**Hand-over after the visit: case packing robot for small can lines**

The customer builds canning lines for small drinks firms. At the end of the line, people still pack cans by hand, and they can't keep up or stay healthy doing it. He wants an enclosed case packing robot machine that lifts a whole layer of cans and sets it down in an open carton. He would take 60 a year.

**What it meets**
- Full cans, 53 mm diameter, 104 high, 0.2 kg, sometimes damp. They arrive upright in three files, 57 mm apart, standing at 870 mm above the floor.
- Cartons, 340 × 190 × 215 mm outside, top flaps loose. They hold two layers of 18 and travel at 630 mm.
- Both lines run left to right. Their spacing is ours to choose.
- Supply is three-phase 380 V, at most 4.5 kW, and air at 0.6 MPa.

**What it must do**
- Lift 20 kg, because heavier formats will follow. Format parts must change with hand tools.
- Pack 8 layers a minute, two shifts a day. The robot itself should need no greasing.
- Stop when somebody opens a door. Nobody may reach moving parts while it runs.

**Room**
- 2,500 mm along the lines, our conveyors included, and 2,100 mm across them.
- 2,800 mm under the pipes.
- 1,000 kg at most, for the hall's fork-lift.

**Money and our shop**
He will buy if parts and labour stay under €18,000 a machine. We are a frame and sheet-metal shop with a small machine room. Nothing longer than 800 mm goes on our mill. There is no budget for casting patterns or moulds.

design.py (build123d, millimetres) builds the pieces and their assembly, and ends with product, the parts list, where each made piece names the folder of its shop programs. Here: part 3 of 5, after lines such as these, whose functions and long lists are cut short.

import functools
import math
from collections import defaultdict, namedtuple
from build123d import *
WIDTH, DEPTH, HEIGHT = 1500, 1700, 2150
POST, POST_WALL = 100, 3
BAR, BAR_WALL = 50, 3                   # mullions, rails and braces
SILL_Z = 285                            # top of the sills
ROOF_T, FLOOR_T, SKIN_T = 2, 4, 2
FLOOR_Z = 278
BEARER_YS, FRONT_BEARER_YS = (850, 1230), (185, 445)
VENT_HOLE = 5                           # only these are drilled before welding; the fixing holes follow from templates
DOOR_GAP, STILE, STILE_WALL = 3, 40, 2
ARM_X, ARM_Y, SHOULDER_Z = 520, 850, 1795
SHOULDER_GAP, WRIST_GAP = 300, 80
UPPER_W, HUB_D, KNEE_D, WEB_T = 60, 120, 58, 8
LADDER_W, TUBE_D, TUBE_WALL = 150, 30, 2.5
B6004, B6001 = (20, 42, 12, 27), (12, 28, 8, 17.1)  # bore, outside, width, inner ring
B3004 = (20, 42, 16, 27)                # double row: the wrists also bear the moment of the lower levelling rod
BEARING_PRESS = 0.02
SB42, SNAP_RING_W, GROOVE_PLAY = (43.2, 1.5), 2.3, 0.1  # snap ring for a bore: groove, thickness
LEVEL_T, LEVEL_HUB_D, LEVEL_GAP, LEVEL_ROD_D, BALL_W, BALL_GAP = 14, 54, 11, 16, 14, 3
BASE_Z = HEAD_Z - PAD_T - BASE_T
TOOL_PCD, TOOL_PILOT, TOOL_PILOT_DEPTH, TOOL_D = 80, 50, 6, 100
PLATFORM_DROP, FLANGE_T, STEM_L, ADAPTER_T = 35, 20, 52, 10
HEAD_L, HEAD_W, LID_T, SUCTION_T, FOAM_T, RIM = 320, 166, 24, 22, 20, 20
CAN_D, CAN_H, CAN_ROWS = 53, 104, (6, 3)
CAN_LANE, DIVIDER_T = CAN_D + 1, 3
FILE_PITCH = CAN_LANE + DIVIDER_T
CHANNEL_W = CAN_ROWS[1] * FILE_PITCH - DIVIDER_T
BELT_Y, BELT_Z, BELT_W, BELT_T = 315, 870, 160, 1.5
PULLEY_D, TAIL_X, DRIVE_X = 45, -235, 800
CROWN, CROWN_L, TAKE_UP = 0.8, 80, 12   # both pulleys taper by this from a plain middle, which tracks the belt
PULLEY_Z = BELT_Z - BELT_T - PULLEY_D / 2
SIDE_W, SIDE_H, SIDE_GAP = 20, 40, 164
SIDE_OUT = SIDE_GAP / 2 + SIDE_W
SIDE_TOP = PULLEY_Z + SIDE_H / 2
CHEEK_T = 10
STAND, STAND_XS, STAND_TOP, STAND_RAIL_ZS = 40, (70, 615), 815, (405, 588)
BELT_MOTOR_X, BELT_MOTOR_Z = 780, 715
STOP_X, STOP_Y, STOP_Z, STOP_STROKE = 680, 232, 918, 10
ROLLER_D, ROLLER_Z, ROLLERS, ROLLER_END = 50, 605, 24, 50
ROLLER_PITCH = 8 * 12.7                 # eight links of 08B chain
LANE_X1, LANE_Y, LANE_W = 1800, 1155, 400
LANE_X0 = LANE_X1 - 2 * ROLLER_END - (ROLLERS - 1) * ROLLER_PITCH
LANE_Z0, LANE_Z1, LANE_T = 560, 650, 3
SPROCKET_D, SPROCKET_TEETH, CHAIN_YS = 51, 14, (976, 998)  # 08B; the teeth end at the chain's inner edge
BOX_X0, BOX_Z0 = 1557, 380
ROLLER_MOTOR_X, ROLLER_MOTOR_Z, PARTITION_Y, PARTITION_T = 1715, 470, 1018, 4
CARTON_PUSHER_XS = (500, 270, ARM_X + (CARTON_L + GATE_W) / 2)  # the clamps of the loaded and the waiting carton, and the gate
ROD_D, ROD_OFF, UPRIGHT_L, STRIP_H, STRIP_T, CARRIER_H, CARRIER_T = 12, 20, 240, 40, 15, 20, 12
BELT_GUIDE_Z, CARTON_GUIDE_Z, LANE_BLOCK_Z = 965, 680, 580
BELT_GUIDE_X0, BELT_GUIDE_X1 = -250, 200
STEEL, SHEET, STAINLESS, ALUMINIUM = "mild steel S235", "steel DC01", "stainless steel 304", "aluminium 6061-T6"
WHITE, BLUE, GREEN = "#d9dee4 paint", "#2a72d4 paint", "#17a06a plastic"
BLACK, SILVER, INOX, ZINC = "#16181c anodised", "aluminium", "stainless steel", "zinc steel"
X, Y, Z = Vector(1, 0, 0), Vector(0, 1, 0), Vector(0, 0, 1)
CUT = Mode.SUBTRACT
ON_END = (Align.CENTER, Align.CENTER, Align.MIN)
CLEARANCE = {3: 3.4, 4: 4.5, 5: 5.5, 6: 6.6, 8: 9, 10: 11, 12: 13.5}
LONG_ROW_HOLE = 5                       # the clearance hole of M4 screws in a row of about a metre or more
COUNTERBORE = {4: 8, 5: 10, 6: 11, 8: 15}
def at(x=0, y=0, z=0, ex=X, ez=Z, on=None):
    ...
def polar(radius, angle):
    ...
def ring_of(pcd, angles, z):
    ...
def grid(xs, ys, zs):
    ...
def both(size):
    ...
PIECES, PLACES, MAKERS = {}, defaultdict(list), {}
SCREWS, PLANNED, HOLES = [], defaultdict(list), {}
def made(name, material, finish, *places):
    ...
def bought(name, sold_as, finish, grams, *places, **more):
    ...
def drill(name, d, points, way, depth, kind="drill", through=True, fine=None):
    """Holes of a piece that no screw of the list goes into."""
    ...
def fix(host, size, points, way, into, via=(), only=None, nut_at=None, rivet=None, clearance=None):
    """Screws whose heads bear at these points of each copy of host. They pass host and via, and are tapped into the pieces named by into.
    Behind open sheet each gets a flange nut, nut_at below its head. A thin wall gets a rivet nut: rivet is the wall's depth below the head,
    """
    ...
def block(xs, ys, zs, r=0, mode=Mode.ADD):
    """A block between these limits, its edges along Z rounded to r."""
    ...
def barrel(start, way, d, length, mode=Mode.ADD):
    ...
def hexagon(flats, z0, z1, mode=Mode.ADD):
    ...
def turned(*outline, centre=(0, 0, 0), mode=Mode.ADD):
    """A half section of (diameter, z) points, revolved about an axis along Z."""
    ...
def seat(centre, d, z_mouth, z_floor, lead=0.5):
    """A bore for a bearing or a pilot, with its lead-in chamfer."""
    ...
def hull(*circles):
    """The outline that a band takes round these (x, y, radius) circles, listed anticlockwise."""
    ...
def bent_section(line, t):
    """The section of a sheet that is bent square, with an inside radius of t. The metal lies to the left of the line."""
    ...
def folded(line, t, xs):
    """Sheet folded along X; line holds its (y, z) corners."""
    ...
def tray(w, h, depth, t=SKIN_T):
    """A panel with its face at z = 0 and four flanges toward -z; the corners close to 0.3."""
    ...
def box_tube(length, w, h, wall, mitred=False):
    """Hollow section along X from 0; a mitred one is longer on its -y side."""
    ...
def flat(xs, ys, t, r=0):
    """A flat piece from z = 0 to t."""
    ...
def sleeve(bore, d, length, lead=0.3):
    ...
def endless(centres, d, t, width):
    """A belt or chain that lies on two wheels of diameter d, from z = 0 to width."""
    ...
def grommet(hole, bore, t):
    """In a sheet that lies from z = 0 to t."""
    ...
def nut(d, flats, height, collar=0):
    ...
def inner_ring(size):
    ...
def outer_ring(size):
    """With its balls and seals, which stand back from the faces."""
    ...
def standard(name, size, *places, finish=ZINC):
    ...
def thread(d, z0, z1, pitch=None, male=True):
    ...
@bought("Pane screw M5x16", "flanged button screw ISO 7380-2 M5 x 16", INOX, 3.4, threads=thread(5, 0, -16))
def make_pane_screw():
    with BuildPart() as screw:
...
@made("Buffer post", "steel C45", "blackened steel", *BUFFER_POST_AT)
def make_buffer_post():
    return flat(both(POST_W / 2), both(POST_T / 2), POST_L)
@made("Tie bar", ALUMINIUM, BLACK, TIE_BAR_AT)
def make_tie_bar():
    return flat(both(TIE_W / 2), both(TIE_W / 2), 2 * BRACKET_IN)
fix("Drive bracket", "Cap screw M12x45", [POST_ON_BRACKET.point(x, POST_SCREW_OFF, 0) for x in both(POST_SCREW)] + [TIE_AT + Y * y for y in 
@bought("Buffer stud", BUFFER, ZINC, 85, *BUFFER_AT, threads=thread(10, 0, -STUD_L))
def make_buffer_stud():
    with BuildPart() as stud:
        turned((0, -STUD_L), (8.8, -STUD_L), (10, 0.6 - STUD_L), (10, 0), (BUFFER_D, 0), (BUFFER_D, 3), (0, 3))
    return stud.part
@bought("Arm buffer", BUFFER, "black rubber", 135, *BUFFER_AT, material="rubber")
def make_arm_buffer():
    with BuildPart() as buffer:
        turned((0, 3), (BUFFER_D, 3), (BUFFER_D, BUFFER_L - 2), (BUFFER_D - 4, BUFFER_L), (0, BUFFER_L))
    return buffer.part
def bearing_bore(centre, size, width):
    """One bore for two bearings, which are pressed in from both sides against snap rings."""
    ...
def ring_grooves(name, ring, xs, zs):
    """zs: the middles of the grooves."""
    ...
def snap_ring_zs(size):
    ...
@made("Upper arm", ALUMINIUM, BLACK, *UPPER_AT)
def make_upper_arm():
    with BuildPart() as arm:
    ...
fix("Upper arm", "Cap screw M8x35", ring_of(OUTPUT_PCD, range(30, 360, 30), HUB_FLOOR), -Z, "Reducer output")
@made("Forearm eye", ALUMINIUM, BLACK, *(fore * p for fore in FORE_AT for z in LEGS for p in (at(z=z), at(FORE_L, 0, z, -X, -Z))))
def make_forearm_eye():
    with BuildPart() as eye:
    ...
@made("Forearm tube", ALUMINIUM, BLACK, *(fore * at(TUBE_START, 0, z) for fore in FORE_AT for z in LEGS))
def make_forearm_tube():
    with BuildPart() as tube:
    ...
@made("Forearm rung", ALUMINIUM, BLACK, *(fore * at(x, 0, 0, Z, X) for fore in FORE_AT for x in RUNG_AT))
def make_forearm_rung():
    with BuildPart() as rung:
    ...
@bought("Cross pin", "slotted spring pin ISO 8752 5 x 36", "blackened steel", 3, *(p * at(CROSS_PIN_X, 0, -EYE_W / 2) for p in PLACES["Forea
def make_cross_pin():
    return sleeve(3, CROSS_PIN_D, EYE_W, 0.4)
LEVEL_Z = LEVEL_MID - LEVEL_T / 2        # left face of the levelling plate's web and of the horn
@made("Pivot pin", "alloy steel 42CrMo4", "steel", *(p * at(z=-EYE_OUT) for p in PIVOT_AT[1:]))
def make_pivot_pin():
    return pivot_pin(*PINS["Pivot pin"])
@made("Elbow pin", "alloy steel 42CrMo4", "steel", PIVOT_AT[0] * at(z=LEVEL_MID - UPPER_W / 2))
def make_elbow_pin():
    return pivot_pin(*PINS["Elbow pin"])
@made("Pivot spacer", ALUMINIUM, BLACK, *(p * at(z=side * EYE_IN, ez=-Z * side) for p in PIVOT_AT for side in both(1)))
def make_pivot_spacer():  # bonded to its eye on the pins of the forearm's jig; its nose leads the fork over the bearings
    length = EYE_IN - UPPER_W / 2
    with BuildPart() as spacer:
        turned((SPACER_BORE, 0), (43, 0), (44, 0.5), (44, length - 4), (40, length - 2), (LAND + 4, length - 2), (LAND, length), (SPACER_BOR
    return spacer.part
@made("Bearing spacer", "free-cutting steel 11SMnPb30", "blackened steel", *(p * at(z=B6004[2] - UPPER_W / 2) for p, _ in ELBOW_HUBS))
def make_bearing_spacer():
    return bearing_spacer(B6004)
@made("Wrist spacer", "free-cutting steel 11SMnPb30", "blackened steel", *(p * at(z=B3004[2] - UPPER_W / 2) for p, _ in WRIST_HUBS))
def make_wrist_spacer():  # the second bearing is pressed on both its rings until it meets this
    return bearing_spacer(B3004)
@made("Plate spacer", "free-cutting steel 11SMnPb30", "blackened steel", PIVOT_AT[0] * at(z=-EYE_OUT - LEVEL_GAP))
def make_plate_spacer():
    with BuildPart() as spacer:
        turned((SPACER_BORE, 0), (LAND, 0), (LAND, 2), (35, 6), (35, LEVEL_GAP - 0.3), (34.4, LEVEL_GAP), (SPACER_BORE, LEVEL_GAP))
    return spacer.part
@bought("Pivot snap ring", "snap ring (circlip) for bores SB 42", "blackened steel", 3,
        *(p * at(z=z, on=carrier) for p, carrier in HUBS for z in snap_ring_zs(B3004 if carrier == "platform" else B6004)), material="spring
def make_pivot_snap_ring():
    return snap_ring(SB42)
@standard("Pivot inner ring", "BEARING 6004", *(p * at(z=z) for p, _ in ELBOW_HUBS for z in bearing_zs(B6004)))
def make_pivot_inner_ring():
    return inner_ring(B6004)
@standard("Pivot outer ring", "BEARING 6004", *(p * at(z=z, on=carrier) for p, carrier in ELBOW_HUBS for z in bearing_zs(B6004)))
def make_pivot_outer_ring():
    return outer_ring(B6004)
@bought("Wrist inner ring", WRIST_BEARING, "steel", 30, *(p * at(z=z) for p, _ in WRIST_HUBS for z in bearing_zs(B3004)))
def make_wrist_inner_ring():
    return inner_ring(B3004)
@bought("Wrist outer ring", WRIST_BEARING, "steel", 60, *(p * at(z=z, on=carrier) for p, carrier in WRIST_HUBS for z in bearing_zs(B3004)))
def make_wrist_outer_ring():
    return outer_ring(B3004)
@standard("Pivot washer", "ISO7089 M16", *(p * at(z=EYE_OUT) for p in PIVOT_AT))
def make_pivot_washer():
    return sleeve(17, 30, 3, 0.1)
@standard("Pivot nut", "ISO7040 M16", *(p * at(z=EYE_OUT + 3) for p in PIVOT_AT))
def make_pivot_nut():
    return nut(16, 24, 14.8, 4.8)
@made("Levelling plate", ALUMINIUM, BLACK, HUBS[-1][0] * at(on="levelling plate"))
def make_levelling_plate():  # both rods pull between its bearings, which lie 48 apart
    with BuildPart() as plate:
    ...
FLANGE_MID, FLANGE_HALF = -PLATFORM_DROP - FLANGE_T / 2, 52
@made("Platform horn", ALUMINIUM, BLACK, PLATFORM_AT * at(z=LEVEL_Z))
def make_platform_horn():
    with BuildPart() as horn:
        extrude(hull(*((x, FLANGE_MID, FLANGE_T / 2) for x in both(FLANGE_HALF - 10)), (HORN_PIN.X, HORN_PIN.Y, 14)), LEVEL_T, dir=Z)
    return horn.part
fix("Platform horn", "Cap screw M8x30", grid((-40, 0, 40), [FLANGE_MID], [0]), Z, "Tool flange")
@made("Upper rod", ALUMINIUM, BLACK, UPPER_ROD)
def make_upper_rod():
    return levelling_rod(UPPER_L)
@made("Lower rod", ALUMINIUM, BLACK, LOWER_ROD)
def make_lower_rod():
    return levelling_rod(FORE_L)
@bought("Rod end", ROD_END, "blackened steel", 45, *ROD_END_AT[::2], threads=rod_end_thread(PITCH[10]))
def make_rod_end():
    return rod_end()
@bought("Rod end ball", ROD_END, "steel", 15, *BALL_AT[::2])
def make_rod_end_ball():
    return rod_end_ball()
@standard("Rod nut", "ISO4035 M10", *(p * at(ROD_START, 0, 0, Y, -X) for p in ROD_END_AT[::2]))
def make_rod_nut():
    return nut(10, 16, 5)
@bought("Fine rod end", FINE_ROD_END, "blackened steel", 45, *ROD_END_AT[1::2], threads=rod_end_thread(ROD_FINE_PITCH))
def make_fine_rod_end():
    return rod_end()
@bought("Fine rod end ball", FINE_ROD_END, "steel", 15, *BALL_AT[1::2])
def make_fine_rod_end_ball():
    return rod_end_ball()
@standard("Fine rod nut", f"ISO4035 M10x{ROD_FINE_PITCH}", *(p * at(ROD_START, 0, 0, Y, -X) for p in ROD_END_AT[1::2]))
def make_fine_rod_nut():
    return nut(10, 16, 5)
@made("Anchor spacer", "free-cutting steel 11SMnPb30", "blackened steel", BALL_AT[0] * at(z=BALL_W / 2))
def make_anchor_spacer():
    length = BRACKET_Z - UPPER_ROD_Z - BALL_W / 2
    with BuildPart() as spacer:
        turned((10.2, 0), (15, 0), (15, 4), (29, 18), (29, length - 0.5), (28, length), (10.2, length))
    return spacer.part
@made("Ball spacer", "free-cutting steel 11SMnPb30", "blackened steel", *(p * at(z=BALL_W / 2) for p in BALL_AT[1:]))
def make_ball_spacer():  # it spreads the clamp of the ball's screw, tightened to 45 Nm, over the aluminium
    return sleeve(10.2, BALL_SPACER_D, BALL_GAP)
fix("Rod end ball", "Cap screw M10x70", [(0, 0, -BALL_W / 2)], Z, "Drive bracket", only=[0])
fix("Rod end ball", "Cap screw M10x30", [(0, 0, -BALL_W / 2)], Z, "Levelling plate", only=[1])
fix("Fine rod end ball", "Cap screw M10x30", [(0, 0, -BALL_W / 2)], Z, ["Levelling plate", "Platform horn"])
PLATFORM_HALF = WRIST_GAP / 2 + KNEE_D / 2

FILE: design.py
@made("Platform", ALUMINIUM, BLACK, PLATFORM_AT)
def make_platform():
    with BuildPart() as platform:
        with BuildSketch() as outline:
            with Locations((0, KNEE_D / 2)):
                Rectangle(2 * PLATFORM_HALF, KNEE_D / 2 + PLATFORM_DROP, align=(Align.CENTER, Align.MAX))
            fillet(outline.vertices().group_by(Axis.Y)[-1], KNEE_D / 2)
        extrude(amount=UPPER_W / 2, both=True)
        for x in both(WRIST_GAP / 2):
            bearing_bore((x, 0), B3004, UPPER_W)
    return platform.part


ring_grooves("Platform", SB42, both(WRIST_GAP / 2), snap_ring_zs(B3004))

# Suction head, from the underside of the tool flange downward
TOOL_AT = at(ARM_X, ARM_Y, WRIST.Y - PLATFORM_DROP - FLANGE_T, on="platform")
ADAPTER_AT = TOOL_AT * at(z=-STEM_L - ADAPTER_T)
LID_AT = ADAPTER_AT * at(z=-LID_T)
SUCTION_AT = LID_AT * at(z=-SUCTION_T)
TOOL_POINT = SUCTION_AT.point(0, 0, -FOAM_T)
CHAMBER_H, SPIGOT_L, EJECTOR_X, PORT_D = 6, 3, 125, 12
CORD_D, SEAL_GROOVE_W, SEAL_GROOVE_H, SEAL_INSET, HEAD_SCREW_INSET = 3, 4, 2.3, 16, 7  # the cord is squeezed by 23%
TOOL_DOWEL, HEAD_DOWEL = polar(TOOL_PCD / 2, 0), Vector(0, 62)  # a pilot and a dowel at each face clock the head


@made("Tool flange", ALUMINIUM, BLACK, TOOL_AT)
def make_tool_flange():  # ISO 9409-1-80-6-M8
    with BuildPart() as flange:
        with BuildSketch() as outline:
            with Locations((LEVEL_Z + LEVEL_T, 0)):
                Rectangle(FLANGE_HALF - LEVEL_Z - LEVEL_T, 2 * FLANGE_HALF, align=(Align.MIN, Align.CENTER))
            Rectangle(UPPER_W, 2 * PLATFORM_HALF + 4)
            fillet(outline.vertices(), 8)
        extrude(amount=FLANGE_T)
        seat((0, 0), TOOL_PILOT, 0, TOOL_PILOT_DEPTH)
    return flange.part


fix("Tool flange", "Cap screw M8x35", grid(both(18), both(61), [0]), Z, "Platform")
dowel_hole("Tool flange", TOOL_DOWEL, Z)


@made("Tool stem", ALUMINIUM, SILVER, TOOL_AT * at(z=-STEM_L))
def make_tool_stem():
    d, top, low = TOOL_PILOT - 0.04, STEM_L + SPIGOT_L, -ADAPTER_T - SPIGOT_L
    with BuildPart() as stem:
        turned((0, low), (d - 1, low), (d, low + 0.5), (d, 0), (TOOL_D - 2, 0), (TOOL_D, 1), (TOOL_D, STEM_L - 1), (TOOL_D - 2, STEM_L),
               (d, STEM_L), (d, top - 0.5), (d - 1, top), (0, top))
    return stem.part


drill("Tool stem", DOWEL_D, [TOOL_DOWEL + Z * STEM_L], -Z, STEM_L, "ream")


@standard("Dowel", "ISO2338 8x20", *(p * at(*DOWEL_AT) * at(z=OUTPUT_Z - DOWEL_L / 2) for p in UPPER_AT), TOOL_AT * at(*TOOL_DOWEL) * at(z=-12),
          ADAPTER_AT * at(*TOOL_DOWEL), ADAPTER_AT * at(*HEAD_DOWEL) * at(z=-DOWEL_L / 2), *(p * at(x, 0, -DOWEL_L / 2) for p in EDGE_AT for x in EDGE_DOWEL_XS))
def make_dowel():
    with BuildPart() as dowel:
        turned((0, 0), (DOWEL_D - 1.6, 0), (DOWEL_D, 0.8), (DOWEL_D, DOWEL_L - 0.8), (DOWEL_D - 1.6, DOWEL_L), (0, DOWEL_L))
    return dowel.part


@made("Head adapter", ALUMINIUM, SILVER, ADAPTER_AT)
def make_head_adapter():
    with BuildPart() as adapter:
        block(both(55), both(79), (0, ADAPTER_T), 10)
        seat((0, 0), TOOL_PILOT, ADAPTER_T, 0)
    return adapter.part


drill("Head adapter", DOWEL_D, [p + Z * ADAPTER_T for p in (TOOL_DOWEL, HEAD_DOWEL)], -Z, ADAPTER_T, "ream")
TOOL_HOLES = ring_of(TOOL_PCD, range(30, 390, 60), 0)
fix("Head adapter", "Cap screw M8x80", TOOL_HOLES, Z, "Tool flange", via=["Tool stem"])
# These four change the head: a straight driver passes flange and wrists from above. No hole reaches the chamber
fix("Head adapter", "Cap screw M6x20", grid(both(43), both(69), [ADAPTER_T]), -Z, "Vacuum lid")


@made("Vacuum lid", ALUMINIUM, BLACK, LID_AT)
def make_vacuum_lid():
    with BuildPart() as lid:
        block(both(HEAD_L / 2), both(HEAD_W / 2), (0, LID_T), 4)
        block(both(HEAD_L / 2 - RIM), both(HEAD_W / 2 - RIM), (0, CHAMBER_H), 12, CUT)
        seat((0, 0), TOOL_PILOT, LID_T, LID_T - SPIGOT_L - 1)
    return lid.part


dowel_hole("Vacuum lid", HEAD_DOWEL + Z * LID_T, -Z)
drill("Vacuum lid", PORT_D, [(EJECTOR_X, 0, LID_T)], -Z, LID_T - CHAMBER_H)
drill("Vacuum lid", COUNTERBORE[8], [p + Z * LID_T for p in TOOL_HOLES], -Z, 9, "counterbore", False)
fix("Vacuum lid", "Cap screw M5x30", grid((-2 * CAN_D, 0, 2 * CAN_D), both(HEAD_W / 2 - HEAD_SCREW_INSET), [LID_T - 6])
    + grid(both(HEAD_L / 2 - HEAD_SCREW_INSET), both(FILE_PITCH / 2), [LID_T - 6]), -Z, "Suction plate")


def seal_band(width):
    with BuildSketch() as band:
        for grow, mode in ((width / 2, Mode.ADD), (-width / 2, CUT)):
            RectangleRounded(HEAD_L - 2 * (SEAL_INSET - grow), HEAD_W - 2 * (SEAL_INSET - grow), SEAL_INSET + grow, mode=mode)
    return band.sketch


@bought("Chamber seal", "O-ring NBR 257 x 3", "black rubber", 7, SUCTION_AT * at(z=SUCTION_T - SEAL_GROOVE_H), material="rubber NBR")
def make_chamber_seal():
    with BuildPart() as cord:
        extrude(seal_band(CORD_D), CORD_D)
        fillet(cord.edges().group_by(Axis.Z)[0] + cord.edges().group_by(Axis.Z)[-1], CORD_D / 2 - 0.05)
    return cord.part


CANS = [p.position for p in GridLocations(CAN_D, FILE_PITCH, *CAN_ROWS)]


@made("Suction plate", ALUMINIUM, SILVER, SUCTION_AT)
def make_suction_plate():
    with BuildPart() as plate:
        block(both(HEAD_L / 2), both(HEAD_W / 2), (0, SUCTION_T), 4)
        with Locations(CANS):
            Cylinder(15, SUCTION_T - 6, align=ON_END, mode=CUT)
        extrude(Pos(Z=SUCTION_T) * seal_band(SEAL_GROOVE_W), -SEAL_GROOVE_H, mode=CUT)
    return plate.part


drill("Suction plate", 2.5, [p + Z * SUCTION_T for p in CANS], -Z, 6)  # throttles, so that one missing can doesn't drop the rest


@made("Suction foam", "foam", "black rubber", SUCTION_AT * at(z=-FOAM_T))
def make_suction_foam():  # closed-cell; at -60 kPa each hole holds 61 N, all of them 1100 N
    with BuildPart() as foam:
        block(both(HEAD_L / 2), both(HEAD_W / 2), (0, FOAM_T), 4)
        with Locations(CANS):
            Hole(18)
    return foam.part


EJECTOR_AT, PORT_GROOVE_H = LID_AT * at(EJECTOR_X, 0, LID_T), 1.55
EJECTOR_AIR, EJECTOR_PLUG = Vector(0, -30, 44), Vector(0, -12, 44)


@bought("Ejector", "compact vacuum ejector 300 l/min, -85 kPa, with suction and blow-off valves 24 V 3 W, check valve, vacuum switch and silencer", SILVER, 420, EJECTOR_AT)
def make_ejector():
    with BuildPart() as ejector:
        block(both(18), both(45), (0, 32), 3)
        block(both(18), both(60), (0, 5), 3)
        barrel((0, 45, 20), Y, 22, 4)
        for end, d in ((EJECTOR_AIR, 15), (EJECTOR_PLUG, 12)):
            barrel(end, -Z, d, 12)
        barrel((0, 0, 0), Z, PORT_D, 20, CUT)
        turned((14, 0), (19.2, 0), (19.2, PORT_GROOVE_H), (14, PORT_GROOVE_H), mode=CUT)
    return ejector.part


@standard("Port seal", "ORING 14x2", EJECTOR_AT * at(z=PORT_GROOVE_H / 2), finish="black rubber")
def make_port_seal():
    with BuildPart() as ring:
        Torus(8, 1)
    return ring.part


fix("Ejector", "Cap screw M4x12", grid([0], both(54), [5]), -Z, "Vacuum lid")

# The arm's air tube and cable plug into a block under the base, and are held on the front upper arm and forearm
JUNCTION_AT = at(ARM_X + 105, ARM_Y - 170, BASE_Z, X, -Z)
HOSE_D, LEAD_D = 8, 5
CLIP_XS, CLIP_HOSE_Y, CLIP_LEAD_Y, CLIP_H = (194, 312), -8, 7, 12
TIE_XS, TIE_HOSE, TIE_LEAD = (300, 440), polar((TUBE_D + HOSE_D) / 2, 0), polar((TUBE_D + LEAD_D) / 2, 22)


@bought("Junction block", "bulkhead block with a 10 to 8 push-in fitting and an M12 socket", "dark grey paint", 160, JUNCTION_AT)
def make_junction_block():
    return flat(both(18), both(40), 24, 2)


fix("Junction block", "Cap screw M4x35", grid([0], both(22), [24]), -Z, "Arm base")


@bought("Line clip", "twin saddle clip for 8 and 5 mm lines", "black plastic", 3, *(UPPER_AT[0] * at(x, 0, UPPER_W / 2) for x in CLIP_XS))
def make_line_clip():
    with BuildPart() as clip:
        block(both(6), (-14, 12), (0, CLIP_H), 2)
        for y, d in ((CLIP_HOSE_Y, HOSE_D), (CLIP_LEAD_Y, LEAD_D)):
            barrel((-6, y, CLIP_H / 2), X, d, 12, CUT)
    return clip.part


fix("Line clip", "Cap screw M4x20", [(0, 0, CLIP_H)], -Z, "Upper arm")


@bought("Cable tie", "cable tie 4.8 x 200", "black plastic", 0.8, *(FORE_AT[0] * at(x, 0, LADDER_W / 2, Y, X) for x in TIE_XS), material="PA6", flexible=True)
def make_cable_tie():
    with BuildPart() as tie:
        for t, mode in ((1.2, Mode.ADD), (0, CUT)):
            extrude(hull((0, 0, TUBE_D / 2 + t), (TIE_HOSE.X, TIE_HOSE.Y, HOSE_D / 2 + t), (TIE_LEAD.X, TIE_LEAD.Y, LEAD_D / 2 + t)), 2.4, both=True, mode=mode)
    return tie.part

# ---------------------------------------------------------------- product belt
BELT = at(y=BELT_Y)
STAND_YS = both(SIDE_OUT - STAND / 2)
TAB_T = 8
LEG_BOTTOM = SILL_Z + TAB_T              # the left legs stand on the sill, the right ones over the bearers
STAND_SPAN = STAND_XS[1] - STAND_XS[0] - STAND
STRAP_T, STRAP_W, STRAP_ZS = 6, 44, (640, 445)
FOOT_BOLT_Y = FRONT_BEARER_YS[1] - BELT_Y
TUBE_WAY, TUBE_WAY_D = Vector(130, 277), 40  # the air tubes rise through the stand's cover


def leg_places(x):
    return [BELT * at(x, y, LEG_BOTTOM, Z, Y * math.copysign(1, y)) for y in STAND_YS]


@made("Left stand leg", STEEL, WHITE, *leg_places(STAND_XS[0]))
def make_left_stand_leg():
    return box_tube(STAND_TOP - LEG_BOTTOM, STAND, STAND, BAR_WALL)


@made("Right stand leg", STEEL, WHITE, *leg_places(STAND_XS[1]))
def make_right_stand_leg():
    return box_tube(STAND_TOP - LEG_BOTTOM, STAND, STAND, BAR_WALL)


@made("Stand rail", STEEL, WHITE, *(BELT * at(STAND_XS[0] + STAND / 2, y - math.copysign(SKIN_T, y), z, X, Z * math.copysign(1, y)) for y in STAND_YS for z in STAND_RAIL_ZS))
def make_stand_rail():
    return box_tube(STAND_SPAN, STAND, STAND, BAR_WALL)


@made("Stand tie", STEEL, WHITE, *(BELT * at(x, STAND_YS[0] + STAND / 2, z, Y) for x in STAND_XS for z in STAND_RAIL_ZS))
def make_stand_tie():
    return box_tube(2 * (SIDE_OUT - STAND), STAND, STAND, BAR_WALL)


drill("Stand tie", VENT_HOLE, [(60, 0, -STAND / 2)], Z, BAR_WALL)


@made("Left stand foot", STEEL, WHITE, BELT * at(STAND_XS[0], 0, SILL_Z))
def make_left_stand_foot():
    return flat(both(24), both(FOOT_BOLT_Y + 14), TAB_T, 5)


@made("Right stand foot", STEEL, WHITE, BELT * at(STAND_XS[1], 0, FLOOR_Z))
def make_right_stand_foot():
    return flat(both(24), both(FOOT_BOLT_Y + 14), LEG_BOTTOM - FLOOR_Z, 5)


fix("Left stand foot", "Cap screw M6x20", grid([0], both(FOOT_BOLT_Y), [TAB_T]), -Z, "Side sill", rivet=(TAB_T, POST_WALL))
fix("Right stand foot", "Hex bolt M8x35", grid([0], both(FOOT_BOLT_Y), [LEG_BOTTOM - FLOOR_Z]), -Z, "Front bearer",
    rivet=(LEG_BOTTOM - FLOOR_Z + FLOOR_T, BAR_WALL))

COVER_Z0, COVER_Z1 = STAND_RAIL_ZS[0] - STAND / 2, STAND_RAIL_ZS[1] + STAND / 2 + SKIN_T


@made("Stand cover", SHEET, WHITE, BELT * at(STAND_XS[0] + STAND / 2, 0, COVER_Z1))
def make_stand_cover():
    with BuildPart() as cover:
        folded([(SIDE_OUT, 0), (-SIDE_OUT, 0), (-SIDE_OUT, COVER_Z0 - COVER_Z1)], SKIN_T, (1, STAND_SPAN - 1))
        barrel((TUBE_WAY.X - STAND_XS[0] - STAND / 2, TUBE_WAY.Y - BELT_Y, 0), -Z, TUBE_WAY_D, SKIN_T, CUT)
    return cover.part


@bought("Cover grommet", "rubber grommet for a 40 hole, bore 32", "black rubber", 5, at(TUBE_WAY.X, TUBE_WAY.Y, COVER_Z1 - SKIN_T), material="rubber")
def make_cover_grommet():
    return grommet(TUBE_WAY_D, 32, SKIN_T)


@made("Stand back", SHEET, WHITE, BELT * at(STAND_XS[0] + STAND / 2, SIDE_OUT, COVER_Z1, X, -Y))
def make_stand_back():
    return flat((1, STAND_SPAN - 1), (COVER_Z0 - COVER_Z1, -SKIN_T), SKIN_T)


COVER_SCREWS = (25, STAND_SPAN - 35), [z - COVER_Z1 for z in STAND_RAIL_ZS]
fix("Stand cover", "Button screw M5x16", grid(COVER_SCREWS[0], [-SIDE_OUT], COVER_SCREWS[1]), Y, "Stand rail", rivet=(SKIN_T, BAR_WALL))
fix("Stand back", "Button screw M5x16", grid(*COVER_SCREWS, [0]), Z, "Stand rail", rivet=(SKIN_T, BAR_WALL))


def outside(x, z):
    """On the outer faces of the two belt sides: y is up and z outward."""
    return [BELT * at(x, -SIDE_OUT, z, X, -Y), BELT * at(x, SIDE_OUT, z, -X, Y)]


@made("Left leg strap", STEEL, WHITE, *outside(STAND_XS[0], PULLEY_Z))
def make_left_leg_strap():
    return flat(both(STRAP_W / 2), (STRAP_ZS[0] - PULLEY_Z, SIDE_H / 2 - 4), STRAP_T, 4)


@made("Right leg strap", STEEL, WHITE, *outside(STAND_XS[1], PULLEY_Z))
def make_right_leg_strap():
    return flat(both(STRAP_W / 2), (STRAP_ZS[1] - PULLEY_Z, SIDE_H / 2 - 4), STRAP_T, 4)


for strap, low in zip(("Left leg strap", "Right leg strap"), STRAP_ZS):
    fix(strap, "Button screw M6x20", grid(both(11), [0], [STRAP_T]), -Z, ["Front belt side", "Rear belt side"])
    fix(strap, "Button screw M6x20", grid(both(10), (-45, low + 20 - PULLEY_Z), [STRAP_T]), -Z, ["Left stand leg", "Right stand leg"], rivet=(STRAP_T, BAR_WALL))

NIP_GAP = 4  # sides, bed and cheeks close round the pulleys, so that no finger gets inside the belt
NIP_BAR_X, NIP_BAR_T, SLACK = PULLEY_D / 2 + NIP_GAP, 10, 5  # the tail pulley moves in by SLACK for a change of belt
SIDE_X0, SIDE_X1 = TAIL_X + NIP_BAR_X + NIP_BAR_T + SLACK, DRIVE_X - PULLEY_D / 2 - NIP_GAP


def side_outline():
    """An extruded profile, 20 x 40, with two 6 mm T-slots in each broad face."""
    w, h = SIDE_W / 2, SIDE_H / 2
    slot = [(w, -3), (w - 2, -3), (w - 2, -4.5), (w - 6, -4.5), (w - 6, 4.5), (w - 2, 4.5), (w - 2, 3), (w, 3)]
    half = [(w, -h), *((y, z + dz) for dz in both(11.5) for y, z in slot), (w, h)]
    return half + [(-y, -z) for y, z in half]


def belt_side():
    with BuildPart() as side:
        with BuildSketch(Plane.YZ):
            Polygon(*side_outline(), align=None)
        extrude(amount=SIDE_X1 - SIDE_X0)
    return side.part


@made("Front belt side", "aluminium 6063-T6", SILVER, BELT * at(SIDE_X0, SIDE_W / 2 - SIDE_OUT, PULLEY_Z))
def make_front_belt_side():
    return belt_side()


@made("Rear belt side", "aluminium 6063-T6", SILVER, BELT * at(SIDE_X0, SIDE_OUT - SIDE_W / 2, PULLEY_Z))
def make_rear_belt_side():
    return belt_side()


BELT_SIDES = ["Front belt side", "Rear belt side"]


@made("Slider bed", STAINLESS, INOX, BELT * at(SIDE_X0, 0, PULLEY_Z))
def make_slider_bed():
    with BuildPart() as bed:
        y, top = SIDE_GAP / 2, PULLEY_D / 2
        folded([(y, -12), (y, top), (-y, top), (-y, -12)], SKIN_T, (0, SIDE_X1 - SIDE_X0))
    return bed.part


for side, way in zip(BELT_SIDES, (Y, -Y)):
    fix(side, "Button screw M5x30", [X * (x - SIDE_X0) - way * SIDE_W / 2 for x in (-40, 330, 560)], way, "Flange nut", via=["Slider bed"], nut_at=SIDE_W + SKIN_T)

JOURNAL_D, COLLAR_D, DRIVE_END, SHAFT_FLAT, SHAFT_FLAT_L = 11.99, 17, 38, 5, 25


def shaft_flat(tip):
    """For the set screw of a pulley or sprocket."""
    block((SHAFT_FLAT, JOURNAL_D), both(JOURNAL_D), (tip - SHAFT_FLAT_L, tip), mode=CUT)


def belt_pulley(extra):
    """Along z, about its middle; the driven one has a longer journal."""
    drum, shoulder, end = SIDE_OUT - 1, SIDE_OUT, SIDE_OUT + B6001[2]
    with BuildPart() as pulley:
        tight, tip = B6001[0] + BEARING_PRESS / 2, end + extra
        half = [(PULLEY_D, CROWN_L / 2), (PULLEY_D - CROWN, drum - 1), (PULLEY_D - CROWN - 2, drum), (COLLAR_D, drum), (COLLAR_D, shoulder), (tight, shoulder), (tight, end - 0.5)]
        stub = half + [(tight - 1, end), (0, end)]
        driven = half + [(JOURNAL_D, end), (JOURNAL_D, tip - 0.5), (JOURNAL_D - 1, tip), (0, tip)]
        turned(*(driven if extra else stub), *((d, -z) for d, z in reversed(stub)))
        if extra:
            shaft_flat(tip)
    return pulley.part


TAIL_AT, DRIVE_PULLEY_AT = BELT * at(TAIL_X, 0, PULLEY_Z, X, Y, "tail pulley"), BELT * at(DRIVE_X, 0, PULLEY_Z, X, Y, "drive pulley")


@made("Tail pulley", ALUMINIUM, SILVER, TAIL_AT)
def make_tail_pulley():
    return belt_pulley(0)


@made("Drive pulley", "steel C45", ZINC, DRIVE_PULLEY_AT)
def make_drive_pulley():
    return belt_pulley(DRIVE_END - B6001[2])


PULLEY_RINGS = [p * at(z=z) for p in (TAIL_AT, DRIVE_PULLEY_AT) for z in (-SIDE_OUT - B6001[2], SIDE_OUT)]


@standard("Pulley inner ring", "BEARING 6001", *PULLEY_RINGS)
def make_pulley_inner_ring():
    return inner_ring(B6001)


@standard("Pulley outer ring", "BEARING 6001", *(p * at(on="frame") for p in PULLEY_RINGS))
def make_pulley_outer_ring():
    return outer_ring(B6001)


def pulley_seat():
    """The inner ring is tight on its journal; the outer one slides, and has end float for what the bed's width strays."""
    seat((0, 0), B6001[1] + 0.02, 0, B6001[2] + 0.4)
    barrel((0, 0, 0), Z, 24, CHEEK_T, CUT)


TAIL_CHEEK_AT = [BELT * at(TAIL_X, side * SIDE_OUT, PULLEY_Z, X, Y * side) for side in both(1)]
TAIL_SCREW_XS, TAIL_CHEEK_L = (54, 90), 114


@made("Tail cheek", ALUMINIUM, SILVER, *TAIL_CHEEK_AT)
def make_tail_cheek():
    with BuildPart() as cheek:
        with BuildSketch() as outline:
            with Locations((-22, 0)):
                Rectangle(TAIL_CHEEK_L + 22, 44, align=(Align.MIN, Align.CENTER))
            fillet(outline.vertices().group_by(Axis.X)[0], 21)
            with Locations([(x + (TAKE_UP - SLACK) / 2, 0) for x in TAIL_SCREW_XS]):
                SlotCenterToCenter(TAKE_UP + SLACK, CLEARANCE[6], mode=CUT)
        extrude(amount=CHEEK_T)
        pulley_seat()
    return cheek.part


fix("Tail cheek", "Button screw M6x25", grid(TAIL_SCREW_XS, [0], [CHEEK_T]), -Z, BELT_SIDES)


@made("Nip bar", "aluminium 6063-T6", SILVER, BELT * at(TAIL_X + NIP_BAR_X + NIP_BAR_T / 2, -SIDE_OUT, PULLEY_Z, Y, X))
def make_nip_bar():  # it moves with the tail cheeks, and keeps the gap at the pulley shut over the whole take-up
    with BuildPart() as bar:
        block((0, 2 * SIDE_OUT), both(SIDE_H / 2), both(NIP_BAR_T / 2))
    return bar.part


for x, way in ((-CHEEK_T, X), (2 * SIDE_OUT + CHEEK_T, -X)):
    fix("Nip bar", "Button screw M5x20", grid([x], both(12), [0]), way, "Nip bar", via=["Tail cheek"])

# A fully threaded jack screw behind each tail cheek tensions the belt, by up to 1.1%, and squares the pulley
JACK_L, JACK_T, JACK_GAP, JACK_SCREW, JACK_SCREW_L = 30, 14, 6, Vector(0, 10, 6.5), 55
JACK_AT = [p * at(TAIL_CHEEK_L + JACK_GAP) for p in TAIL_CHEEK_AT]


@made("Jack block", ALUMINIUM, SILVER, *JACK_AT)
def make_jack_block():
    return flat((0, JACK_L), (-7, 18), JACK_T)


fix("Jack block", "Button screw M5x25", grid((7, JACK_L - 7), [0], [JACK_T]), -Z, BELT_SIDES)
fix("Jack block", f"Hex bolt M6x{JACK_SCREW_L}", [JACK_SCREW + X * (JACK_SCREW_L - JACK_GAP)], -X, "Jack block")


@standard("Jack nut", "ISO4032 M6", *(p * at(*(JACK_SCREW + X * JACK_L), Y, X) for p in JACK_AT))
def make_jack_nut():
    return nut(6, 10, 5.2)


CHEEK_X0, CHEEK_X1, CHEEK_Z0 = 645 - DRIVE_X, 30, 650 - PULLEY_Z
MOTOR_OFF = Vector(DRIVE_X - BELT_MOTOR_X, BELT_MOTOR_Z - PULLEY_Z)  # on the rear cheek

MOTOR_HOLES = ring_of(104, (45, 135, 225, 315), 0)
MOTOR_SLOT_W, TIMING_SLACK, TIMING_TAKE_UP = 35, 8, 2  # the motor slides up to let the timing belt over the flanges, and down to tension it
FRONT_CHEEK, REAR_CHEEK = outside(DRIVE_X, PULLEY_Z)


@made("Front cheek", ALUMINIUM, WHITE, FRONT_CHEEK)
def make_front_cheek():
    with BuildPart() as cheek:
        block((CHEEK_X0, CHEEK_X1), (CHEEK_Z0, SIDE_H / 2), (0, CHEEK_T), 8)
        pulley_seat()
    return cheek.part


drill("Front cheek", 8, grid((-130, -82), [CHEEK_Z0 + 16], [0]), Z, CHEEK_T)


@made("Rear cheek", ALUMINIUM, WHITE, REAR_CHEEK)
def make_rear_cheek():
    with BuildPart() as cheek:
        block((-CHEEK_X1, -CHEEK_X0), (CHEEK_Z0, SIDE_H / 2), (0, CHEEK_T), 8)
        pulley_seat()
        with BuildSketch(), Locations(MOTOR_OFF + Y * (TIMING_SLACK - TIMING_TAKE_UP) / 2):
            SlotCenterToCenter(TIMING_SLACK + TIMING_TAKE_UP, MOTOR_SLOT_W, rotation=90)
            with Locations(MOTOR_HOLES):
                SlotCenterToCenter(TIMING_SLACK + TIMING_TAKE_UP, CLEARANCE[6], rotation=90)
        extrude(amount=CHEEK_T, mode=CUT)
    return cheek.part


fix("Front cheek", "Button screw M6x25", grid((-135, -60), [0], [CHEEK_T]), -Z, BELT_SIDES)
fix("Rear cheek", "Button screw M6x25", grid((135, 90), [0], [CHEEK_T]), -Z, BELT_SIDES)

CHEEK_TIE_AT = BELT * at(675, -SIDE_OUT, 798, Y, Z * 12 + X * 5)


@made("Cheek tie", "aluminium 6063-T6", SILVER, CHEEK_TIE_AT)
def make_cheek_tie():
    with BuildPart() as tie:
        block((0, 2 * SIDE_OUT), both(20), both(6))
    return tie.part


for x, way in ((-CHEEK_T, X), (2 * SIDE_OUT + CHEEK_T, -X)):
    fix("Cheek tie", "Button screw M6x25", grid([x], both(12), [0]), way, "Cheek tie", via=["Front cheek", "Rear cheek"])


@bought("Belt", "endless PU conveyor belt 160 x 1.5", "#2460c0 plastic", 560, BELT * at(0, BELT_W / 2, PULLEY_Z, X, -Y), material="TPU")
def make_belt():
    return endless([(TAIL_X, 0), (DRIVE_X, 0)], PULLEY_D, BELT_T, BELT_W)


# Both conveyors have the same gear motor, its shaft along z from the mounting face
GEAR_MOTOR = "gear motor 90 frame, 380 V 120 W, 12.5:1, 110 rpm, 9 Nm, shaft 12 with flat"
GEAR_MOTOR_AT = [REAR_CHEEK * at(*MOTOR_OFF), at(ROLLER_MOTOR_X, PARTITION_Y + PARTITION_T, ROLLER_MOTOR_Z, X, -Y)]
SHAFT_AT = [p * at(on=body) for p, body in zip(GEAR_MOTOR_AT, ("belt motor", "roller motor"))]


@bought("Gear motor", GEAR_MOTOR, "dark grey paint", 4200, *GEAR_MOTOR_AT)
def make_gear_motor():
    with BuildPart() as motor:
        block(both(45), both(45), (-72, 0), 6)
        turned((0, 4), (33, 4), (34, 3), (34, 0), (88, 0), (88, -165), (78, -180), (0, -180))
        block(both(22), (-66, -40), (-140, -90), 3)  # terminal box
        barrel((0, 0, 4), -Z, 12.1, 34, CUT)
    return motor.part


@bought("Gear motor shaft", GEAR_MOTOR, "steel", 60, *SHAFT_AT)
def make_gear_motor_shaft():
    with BuildPart() as shaft:
        turned((0, -29.9), (JOURNAL_D, -29.9), (JOURNAL_D, DRIVE_END - 0.5), (JOURNAL_D - 1, DRIVE_END), (0, DRIVE_END))
        shaft_flat(DRIVE_END)
    return shaft.part


fix("Gear motor", "Button screw M6x20", [p + Z * CHEEK_T for p in MOTOR_HOLES], -Z, "Gear motor", only=[0])
fix("Gear motor", "Hex bolt M6x16", [p + Z * PARTITION_T for p in MOTOR_HOLES], -Z, "Gear motor", only=[1])

TIMING_D, TIMING_Z = 37, CHEEK_T + 2


def wheel(d, teeth, gap, z0, z1):
    """A toothed disc; a tooth stands on the y axis."""
    barrel((0, 0, z0), Z, d, z1 - z0)
    with Locations((0, 0, z0)), PolarLocations(d / 2 - 0.15 * gap, teeth, 90 + 180 / teeth):
        Cylinder(gap / 2, z1 - z0, align=ON_END, mode=CUT)


@bought("Timing pulley", "flanged timing pulley HTD 5M, 24 teeth, 15 wide, bore 12", SILVER, 60, DRIVE_PULLEY_AT * at(z=SIDE_OUT + TIMING_Z), SHAFT_AT[0] * at(z=TIMING_Z))
def make_timing_pulley():
    with BuildPart() as pulley:
        barrel((0, 0, 0), Z, 26, 10)
        wheel(TIMING_D, 24, 3, 10, 26)
        for z in (9, 26):
            barrel((0, 0, z), Z, TIMING_D + 5, 1)
        barrel((0, 0, 0), Z, 12, 27, CUT)
    return pulley.part


fix("Timing pulley", "Set screw M5x6", [(SHAFT_FLAT + 6, 0, 5)], -X, "Timing pulley")


@bought("Timing belt", "timing belt HTD 5M, 385 long, 15 wide", "black rubber", 25, REAR_CHEEK * at(z=TIMING_Z + 10.5))
def make_timing_belt():
    return endless([(0, 0), tuple(MOTOR_OFF)[:2]], TIMING_D, 2, 15)


GUARD_D = 36


@made("Belt guard", SHEET, WHITE, REAR_CHEEK * at(20, -80, CHEEK_T + GUARD_D))
def make_belt_guard():
    with BuildPart() as guard:
        tray(100, 212, GUARD_D)
    return guard.part


GUARD_HOLES = grid([30], (5, 70), [0])
fix("Belt guard", "Cap screw M5x45", GUARD_HOLES, -Z, "Rear cheek")

@bought("Guard spacer", "steel spacer 5.3 x 10 x 34", ZINC, 15, *(PLACES["Belt guard"][0] * at(*(p - Z * GUARD_D)) for p in GUARD_HOLES))
def make_guard_spacer():
    return sleeve(5.3, 10, GUARD_D - SKIN_T)


SLOT_XS, BACK_X0, BACK_X1, BACK_H = range(318, 640, 62), 210, 676, 106


@made("Slotted back plate", STAINLESS, INOX, BELT * at(0, CHANNEL_W / 2, SIDE_TOP))
def make_slotted_back_plate():
    with BuildPart() as plate:
        folded([(0, BACK_H), (0, 0), (24, 0)], SKIN_T, (BACK_X0, BACK_X1))
        with BuildSketch(Plane.XZ), Locations([(x, 48) for x in SLOT_XS]):
            SlotOverall(72, 20, rotation=90)
        extrude(amount=-SKIN_T, mode=CUT)
    return plate.part


fix("Slotted back plate", "Cap screw M4x10", grid((260, 440, 660), [SIDE_OUT - (SIDE_W + CHANNEL_W) / 2], [SKIN_T]), -Z, "Rear belt side")

# Two low dividers keep the cans in three files, in which they arrive from the line. With two bridges, which stand on the green guides, and a foot
# beyond the stop, they are one welded format part
DIVIDER_YS, FILE_YS = both(FILE_PITCH / 2), (-FILE_PITCH, 0, FILE_PITCH)
DIVIDER_Z0, DIVIDER_Z1, BRIDGE_W, BRIDGE_T, GRID_FOOT_X = BELT_Z + 6, BELT_Z + 30, 30, 4, 720
BRIDGE_XS = [(BELT_GUIDE_X0 + BELT_GUIDE_X1) / 2 + dx for dx in both(149)]  # the second lies over a row of standing cans
BRIDGE_Z, GRID_SPACER_L = BELT_GUIDE_Z + STRIP_H / 2, DIVIDER_Z0 - BRIDGE_T - SIDE_TOP
BRIDGE_AT, GRID_FOOT_AT = [BELT * at(x, 0, BRIDGE_Z) for x in BRIDGE_XS], BELT * at(GRID_FOOT_X, 0, DIVIDER_Z0 - BRIDGE_T)
GRID_FOOT_HOLES = grid([0], both(SIDE_OUT - SIDE_W / 2), [BRIDGE_T])


@made("Lane divider", STAINLESS, INOX, *(BELT * at(0, y + DIVIDER_T / 2, 0, X, -Y) for y in DIVIDER_YS))
def make_lane_divider():
    with BuildPart() as divider:
        block((BELT_GUIDE_X0, GRID_FOOT_X + BRIDGE_W / 2), (DIVIDER_Z0, DIVIDER_Z1), (0, DIVIDER_T), 3)
        for x in BRIDGE_XS:
            block((x - BRIDGE_W / 2, x + BRIDGE_W / 2), (DIVIDER_Z1, BRIDGE_Z), (0, DIVIDER_T))
    return divider.part


@made("Lane bridge", STAINLESS, INOX, *BRIDGE_AT)
def make_lane_bridge():
    return flat(both(BRIDGE_W / 2), both(CHANNEL_W / 2 + STRIP_T), BRIDGE_T, 3)


@made("Divider foot", STAINLESS, INOX, GRID_FOOT_AT)
def make_divider_foot():
    return flat(both(BRIDGE_W / 2), both(SIDE_OUT), BRIDGE_T, 3)


@bought("Grid spacer", "steel spacer 5.3 x 12 x 6", INOX, 4, *(GRID_FOOT_AT * at(p.X, p.Y, -GRID_SPACER_L) for p in GRID_FOOT_HOLES))
def make_grid_spacer():
    return sleeve(5.3, 12, GRID_SPACER_L)


drill("Lane bridge", 10, grid([0], FILE_YS, [0]), Z, BRIDGE_T)
fix("Lane bridge", "Button screw M5x16", grid([0], both((CHANNEL_W + STRIP_T) / 2), [BRIDGE_T]), -Z, "Belt guide strip")
fix("Divider foot", "Button screw M5x20", GRID_FOOT_HOLES, -Z, BELT_SIDES)

# Product stop: it holds the row, and backs off while the head lifts
STOP_POST_X, STOP_POST_Y, STOP_ARM_X, STOP_ARM_Z, STOP_BRACKET_X = 885, 175, 757, 828, 834


@made("Stop foot", STEEL, WHITE, at(STOP_POST_X, STOP_POST_Y, FLOOR_Z))
def make_stop_foot():
    return flat(both(65), both(40), TAB_T, 6)


fix("Stop foot", "Hex bolt M8x30", grid(both(50), [FRONT_BEARER_YS[0] - STOP_POST_Y], [TAB_T]), -Z, "Front bearer", rivet=(TAB_T + FLOOR_T, BAR_WALL))
# The bearers are drilled, and their rivet nuts set, through wide holes of the floor after it is welded in
drill("Floor", 18, [(*tuple(within(PLACES["Floor"][0], s.place).point(0, 0, 0))[:2], 0) for s in SCREWS if s.into == ["Front bearer"]], Z, FLOOR_T)


@made("Stop post", STEEL, WHITE, at(STOP_POST_X, STOP_POST_Y, FLOOR_Z + TAB_T, Z, X))
def make_stop_post():
    return box_tube(STOP_ARM_Z - BAR - FLOOR_Z - TAB_T, BAR, BAR, BAR_WALL)


vent("Stop post", Z * BAR / 2, BAR_WALL)


@made("Stop arm", STEEL, WHITE, at(STOP_ARM_X + SKIN_T, STOP_POST_Y, STOP_ARM_Z - BAR / 2))
def make_stop_arm():
    return box_tube(STOP_POST_X + 35 - STOP_ARM_X, BAR, BAR, BAR_WALL)


@made("Stop arm cap", SHEET, WHITE, at(STOP_ARM_X, STOP_POST_Y, STOP_ARM_Z - BAR / 2, Y, X))
def make_stop_arm_cap():
    return flat(both(BAR / 2), both(BAR / 2), SKIN_T, 1.5 * BAR_WALL)


@made("Stop bracket", STAINLESS, INOX, at(STOP_BRACKET_X, STOP_Y, STOP_ARM_Z, -Y))
def make_stop_bracket():
    with BuildPart() as bracket:
        folded([(0, 125), (0, 0), (70, 0)], 5, (-32, 80))
    return bracket.part


fix("Stop bracket", "Cap screw M6x16", grid([STOP_Y - STOP_POST_Y], (30, 56), [5]), -Z, "Stop arm", rivet=(5, BAR_WALL))

STOP_CYLINDER = "guided compact air cylinder 32 x 10 with stroke adjuster and reed switches"
STOP_PLATE_T, PISTON_FACE = 6, 4
STOP_AT = at(STOP_X + STOP_PLATE_T - PISTON_FACE, STOP_Y, STOP_Z, Y, X)
STOP_L = STOP_BRACKET_X - STOP_X - STOP_PLATE_T + PISTON_FACE


@bought("Stop cylinder", STOP_CYLINDER, SILVER, 700, STOP_AT)
def make_stop_cylinder():
    with BuildPart() as cylinder:
        block(both(30), both(30), (14 + STOP_STROKE, 100), 6)
        turned((0, 100), (44, 100), (44, 112), (58, 114), (58, STOP_L), (0, STOP_L))
        for z in (40, 84):
            barrel((0, 30, z), Y, 13, 16)
        for x, d in ((0, 16), (-22, 8), (22, 8)):
            barrel((x, 0, 14), Z, d + 0.1, 66, CUT)
        barrel((0, 0, 50), Z, 32, 8 + STOP_STROKE, CUT)
    return cylinder.part


@bought("Stop piston", STOP_CYLINDER, "dark grey paint", 160, STOP_AT * at(on="product stop"))
def make_stop_piston():
    with BuildPart() as piston:
        block(both(30), both(30), (PISTON_FACE, 14), 6)
        for x, d, length in ((0, 16, 40), (-22, 8, 30), (22, 8, 30)):
            barrel((x, 0, 14), Z, d, length)
        barrel((0, 0, 50), Z, 31.8, 8)
    return piston.part


fix("Stop cylinder", "Cap screw M6x16", grid(both(18), [0], [STOP_L + 5]), -Z, "Stop cylinder", via=["Stop bracket"])


@made("Stop plate", STAINLESS, INOX, STOP_AT * at(z=PISTON_FACE - STOP_PLATE_T, on="product stop"))
def make_stop_plate():
    with BuildPart() as plate:
        block((-32, BELT_Y + BELT_W / 2 - STOP_Y - 2), (BELT_Z + 5 - STOP_Z, 36), (0, STOP_PLATE_T), 5)
        for y in DIVIDER_YS:
            block([BELT_Y + y - STOP_Y + dy for dy in both(DIVIDER_T / 2 + 2)], (BELT_Z - STOP_Z, DIVIDER_Z1 + 2 - STOP_Z), (0, STOP_PLATE_T), 2, CUT)
    return plate.part


fix("Stop plate", "Button screw M5x16", grid([-16], both(19), [0]), Z, "Stop piston")

# ---------------------------------------------------------------- carton rollers
LANE_Y0, LANE_Y1 = LANE_Y - LANE_W / 2, LANE_Y + LANE_W / 2
LANE_L, LANE_H, LANE_TOP, LANE_LIP = LANE_X1 - LANE_X0, LANE_Z1 - LANE_Z0, 50, 31
ROLLER_XS = [LANE_X0 + ROLLER_END + ROLLER_PITCH * k for k in range(ROLLERS)]
CHAIN_T, CHAIN_W = 9, 17                 # 08B-1 over its plates and pins
GUARD_Y, GUARD_T, TROUGH_H = 61, 1.5, 18  # the front frame is a trough for the chains, so wide and so high outside
ROLLER_L = LANE_W - 2 * LANE_T
LANE_FRAMES = ["Front lane frame", "Rear lane frame"]
LIP_Y = LANE_W / 2 - 21                  # the screws in the frames' lower flanges


# To change a roller: lift off guides and chain guard, open its two chains, take out its two bolts and lift its front end out of the open trough
@made("Front lane frame", STAINLESS, INOX, at(LANE_X0, LANE_Y0, LANE_Z0))
def make_front_lane_frame():
    with BuildPart() as frame:
        folded([(0, LANE_H - GUARD_T), (0, 0), (GUARD_Y, 0), (GUARD_Y, TROUGH_H)], LANE_T, (0, LANE_L))
        block((LANE_L - 106, LANE_L + 10), (LANE_LIP - 1, GUARD_Y + 10), (0, TROUGH_H), 4, CUT)  # the drive chain comes up here
    return frame.part


REAR_FRAME_AT, PUSHER_SCREW, PUSHER_SHIFT, RISER_IN = at(LANE_X1, LANE_Y1, LANE_Z0, -X), 45, 80, 16


@made("Rear lane frame", STAINLESS, INOX, REAR_FRAME_AT)
def make_rear_lane_frame():
    with BuildPart() as frame:
        folded([(LANE_TOP, LANE_H), (0, LANE_H), (0, 0), (LANE_LIP, 0)], LANE_T, (0, LANE_L))
        with BuildSketch(Plane.XY.offset(LANE_H)), Locations([(LANE_X1 - x, RISER_IN) for x in CARTON_PUSHER_XS[1:]]):
            SlotCenterToCenter(2 * (PUSHER_SCREW + PUSHER_SHIFT), CLEARANCE[5])  # gate and queue clamp slide to the carton's length
        extrude(amount=-LANE_T, mode=CUT)
    return frame.part


@made("Chain guard", STAINLESS, INOX, at(LANE_X0, LANE_Y0, LANE_Z0))
def make_chain_guard():  # the lid of the trough; its slots are open below
    with BuildPart() as guard:
        t, skirt = GUARD_T, GUARD_Y + GUARD_T
        folded([(skirt, LANE_T), (skirt, LANE_H), (0, LANE_H)], t, (2 * t, LANE_L - 2 * t))
        extrude(Pos(Z=LANE_T) * bent_section([(LANE_L + 2 * t, 0), (LANE_L + 2 * t, skirt), (-2 * t, skirt), (-2 * t, 0)], t), LANE_H - LANE_T - 4 * t, dir=Z)
        with BuildSketch(Plane.XZ), Locations([(x - LANE_X0, 0) for x in ROLLER_XS]):
            SlotCenterToCenter(2 * (ROLLER_Z - LANE_Z0), ROLLER_D + 3, rotation=90)
        extrude(amount=-skirt, mode=CUT)
    return guard.part


fix("Chain guard", "Button screw M4x6", grid([x + ROLLER_PITCH / 2 - LANE_X0 for x in ROLLER_XS[:-2:4]], [GUARD_Y + GUARD_T], [TROUGH_H - 6.5]), -Y, "Front lane frame",
    clearance=LONG_ROW_HOLE)

ROLLER = "stainless conveyor roller 50 x 394 with two 08B sprockets and sealed bearings"
ROLLER_AT = [at(x, LANE_Y0 + LANE_T, ROLLER_Z, X, Y, f"roller {k + 1}") for k, x in enumerate(ROLLER_XS)]


@bought("Roller", ROLLER, INOX, 950, *ROLLER_AT)
def make_roller():
    with BuildPart() as roller:
        turned((0, 8), (38, 8), (38, 51), (ROLLER_D - 2, 51), (ROLLER_D, 52), (ROLLER_D, ROLLER_L - 9), (ROLLER_D - 2, ROLLER_L - 8), (0, ROLLER_L - 8))
        for y in CHAIN_YS:
            wheel(SPROCKET_D, SPROCKET_TEETH, 7, y - LANE_Y0 - LANE_T - 3.5, y - LANE_Y0 - LANE_T + 3.5)
        turned((0, 0), (12.1, 0), (12.1, 64), (ROLLER_D - 3, 64), (ROLLER_D - 3, ROLLER_L - 22), (12.1, ROLLER_L - 22), (12.1, ROLLER_L), (0, ROLLER_L), mode=CUT)
    return roller.part


@bought("Roller spindle", ROLLER, ZINC, 340, *(p * at(on="frame") for p in ROLLER_AT))
def make_roller_spindle():
    with BuildPart() as spindle:
        turned((0, 0), (16, 0), (16, 7.8), (12, 7.8), (12, ROLLER_L - 7.8), (16, ROLLER_L - 7.8), (16, ROLLER_L), (0, ROLLER_L))
    return spindle.part


for frame in LANE_FRAMES:
    fix(frame, "Hex bolt M8x16", [(x - LANE_X0, 0, ROLLER_Z - LANE_Z0) for x in ROLLER_XS], Y, "Roller spindle")


# A loop of chain joins each roller to the next, on the two rows of sprockets by turns
@bought("Roller chain", "roller chain 08B-1, 30 links", "blackened steel", 260, *(at(x, CHAIN_YS[k % 2] + CHAIN_W / 2, ROLLER_Z, X, -Y) for k, x in enumerate(ROLLER_XS[:-1])))
def make_roller_chain():
    return endless([(0, 0), (ROLLER_PITCH, 0)], SPROCKET_D, CHAIN_T, CHAIN_W)


@bought("Drive chain", "roller chain 08B-1, 36 links", "blackened steel", 310, at(0, CHAIN_YS[1] + CHAIN_W / 2, 0, X, -Y))
def make_drive_chain():
    return endless([(ROLLER_MOTOR_X, ROLLER_MOTOR_Z), (ROLLER_XS[-1], ROLLER_Z)], SPROCKET_D, CHAIN_T, CHAIN_W)


@bought("Motor sprocket", "sprocket 08B, 14 teeth, bore 12", "blackened steel", 190, SHAFT_AT[1] * at(z=9))
def make_motor_sprocket():
    with BuildPart() as sprocket:
        barrel((0, 0, 0), Z, 28, 12)
        wheel(SPROCKET_D, SPROCKET_TEETH, 7, 11.5, 18.5)
        barrel((0, 0, 0), Z, 12, 20, CUT)
    return sprocket.part


fix("Motor sprocket", "Set screw M5x6", [(SHAFT_FLAT + 6, 0, 7)], -X, "Motor sprocket")

CROSS_T, CROSS_XS, LANE_LEG_XS = 6, [ROLLER_XS[k] + ROLLER_PITCH / 2 for k in (1, 11)], (HALF, WIDTH - HALF)
LANE_LEG, LANE_LEG_Y, PLUG_Z, PLUG_T = 40, 170, 345, 12
LANE_FEET = [at(x, LANE_Y + y, SILL_Z) for x in LANE_LEG_XS for y in both(LANE_LEG_Y)]


@made("Cross plate", STAINLESS, INOX, *(at(x, LANE_Y, LANE_Z0 - CROSS_T) for x in CROSS_XS))
def make_cross_plate():
    return flat(both(25), both(LANE_W / 2), CROSS_T, 4)


@made("Leg plate", STAINLESS, INOX, *(at(x, LANE_Y, LANE_Z0 - CROSS_T) for x in LANE_LEG_XS))
def make_leg_plate():
    return flat(both(48), both(LANE_W / 2), CROSS_T, 4)


# Tapped in the frames, so that nothing stands up under the slack runs of the chains
fix("Cross plate", "Cap screw M5x10", grid([0], both(LIP_Y), [0]), Z, LANE_FRAMES)
fix("Leg plate", "Cap screw M5x10", grid(both(36), both(LIP_Y), [0]), Z, LANE_FRAMES)


@made("Lane leg", STAINLESS, INOX, *(p * at(0, 0, PLUG_Z + PLUG_T - SILL_Z, Z, X) for p in LANE_FEET))
def make_lane_leg():
    return box_tube(LANE_Z0 - CROSS_T - PLUG_Z - PLUG_T, LANE_LEG, LANE_LEG, STILE_WALL)


@made("Lane leg tie", STAINLESS, INOX, *(at(x, LANE_Y - LANE_LEG_Y + LANE_LEG / 2, 420, Y) for x in LANE_LEG_XS))
def make_lane_leg_tie():
    return box_tube(2 * LANE_LEG_Y - LANE_LEG, 30, 30, STILE_WALL)


vent("Lane leg tie", -Z * 15, STILE_WALL)


@made("Leg plug", STAINLESS, INOX, *(p * at(z=PLUG_Z - SILL_Z) for p in LANE_FEET))
def make_leg_plug():
    return flat(both(LANE_LEG / 2), both(LANE_LEG / 2), PLUG_T, 1.5 * STILE_WALL)


drill("Leg plug", 12, [(0, 0, 0)], Z, PLUG_T, "tap")


@bought("Lane foot", "bolt-down levelling foot M12 x 70, pad 84", "chrome", 240, *LANE_FEET, threads=thread(12, 30, 100))
def make_lane_foot():
    with BuildPart() as foot:
        turned((0, 0), (84, 0), (84, 4), (50, 4), (30, 18), (12, 20), (12, 99), (10, 100), (0, 100))
        hexagon(17, 19, 30)
    return foot.part


@standard("Lane foot nut", "ISO4032 M12", *(p * at(z=PLUG_Z - SILL_Z, ez=-Z) for p in LANE_FEET))
def make_lane_foot_nut():
    return nut(12, 18, 10.8)


fix("Lane foot", "Cap screw M6x16", grid([0], both(34), [4]), -Z, "Side sill", rivet=(4, POST_WALL))

BOX_L, BOX_H = LANE_X1 - BOX_X0, LANE_Z0 - BOX_Z0
BOX_SCREW_XS, BOX_END_T, BOX_GROMMET = (25, BOX_L - 25), 1.5, (34, -18)
BOX_TAB_YS, BOX_TAB_W, BOX_TAB_H = both(103), 24, 18  # two tabs of the floor take the lid's lowest screws


@made("Drive box", STAINLESS, INOX, at(BOX_X0, LANE_Y, BOX_Z0))
def make_drive_box():
    with BuildPart() as box:
        y = LANE_W / 2
        folded([(LANE_LIP - y, BOX_H), (-y, BOX_H), (-y, 0), (y, 0), (y, BOX_H), (y - LANE_LIP, BOX_H)], LANE_T, (0, BOX_L))
        with Locations(grid(BOX_SCREW_XS, both(LIP_Y), [0])):
            Cylinder(4, LANE_T, align=ON_END, mode=CUT)  # for the driver
        end = BOX_L + BOX_END_T
        for y in BOX_TAB_YS:
            block((end - 3 * LANE_T, end), (y - BOX_TAB_W / 2 - LANE_T, y + BOX_TAB_W / 2 + LANE_T), (0, LANE_T), mode=CUT)
            extrude(Plane.XZ.offset(-y) * bent_section([(end - 3 * LANE_T, 0), (end, 0), (end, BOX_TAB_H)], LANE_T), BOX_TAB_W / 2, both=True)
    return box.part
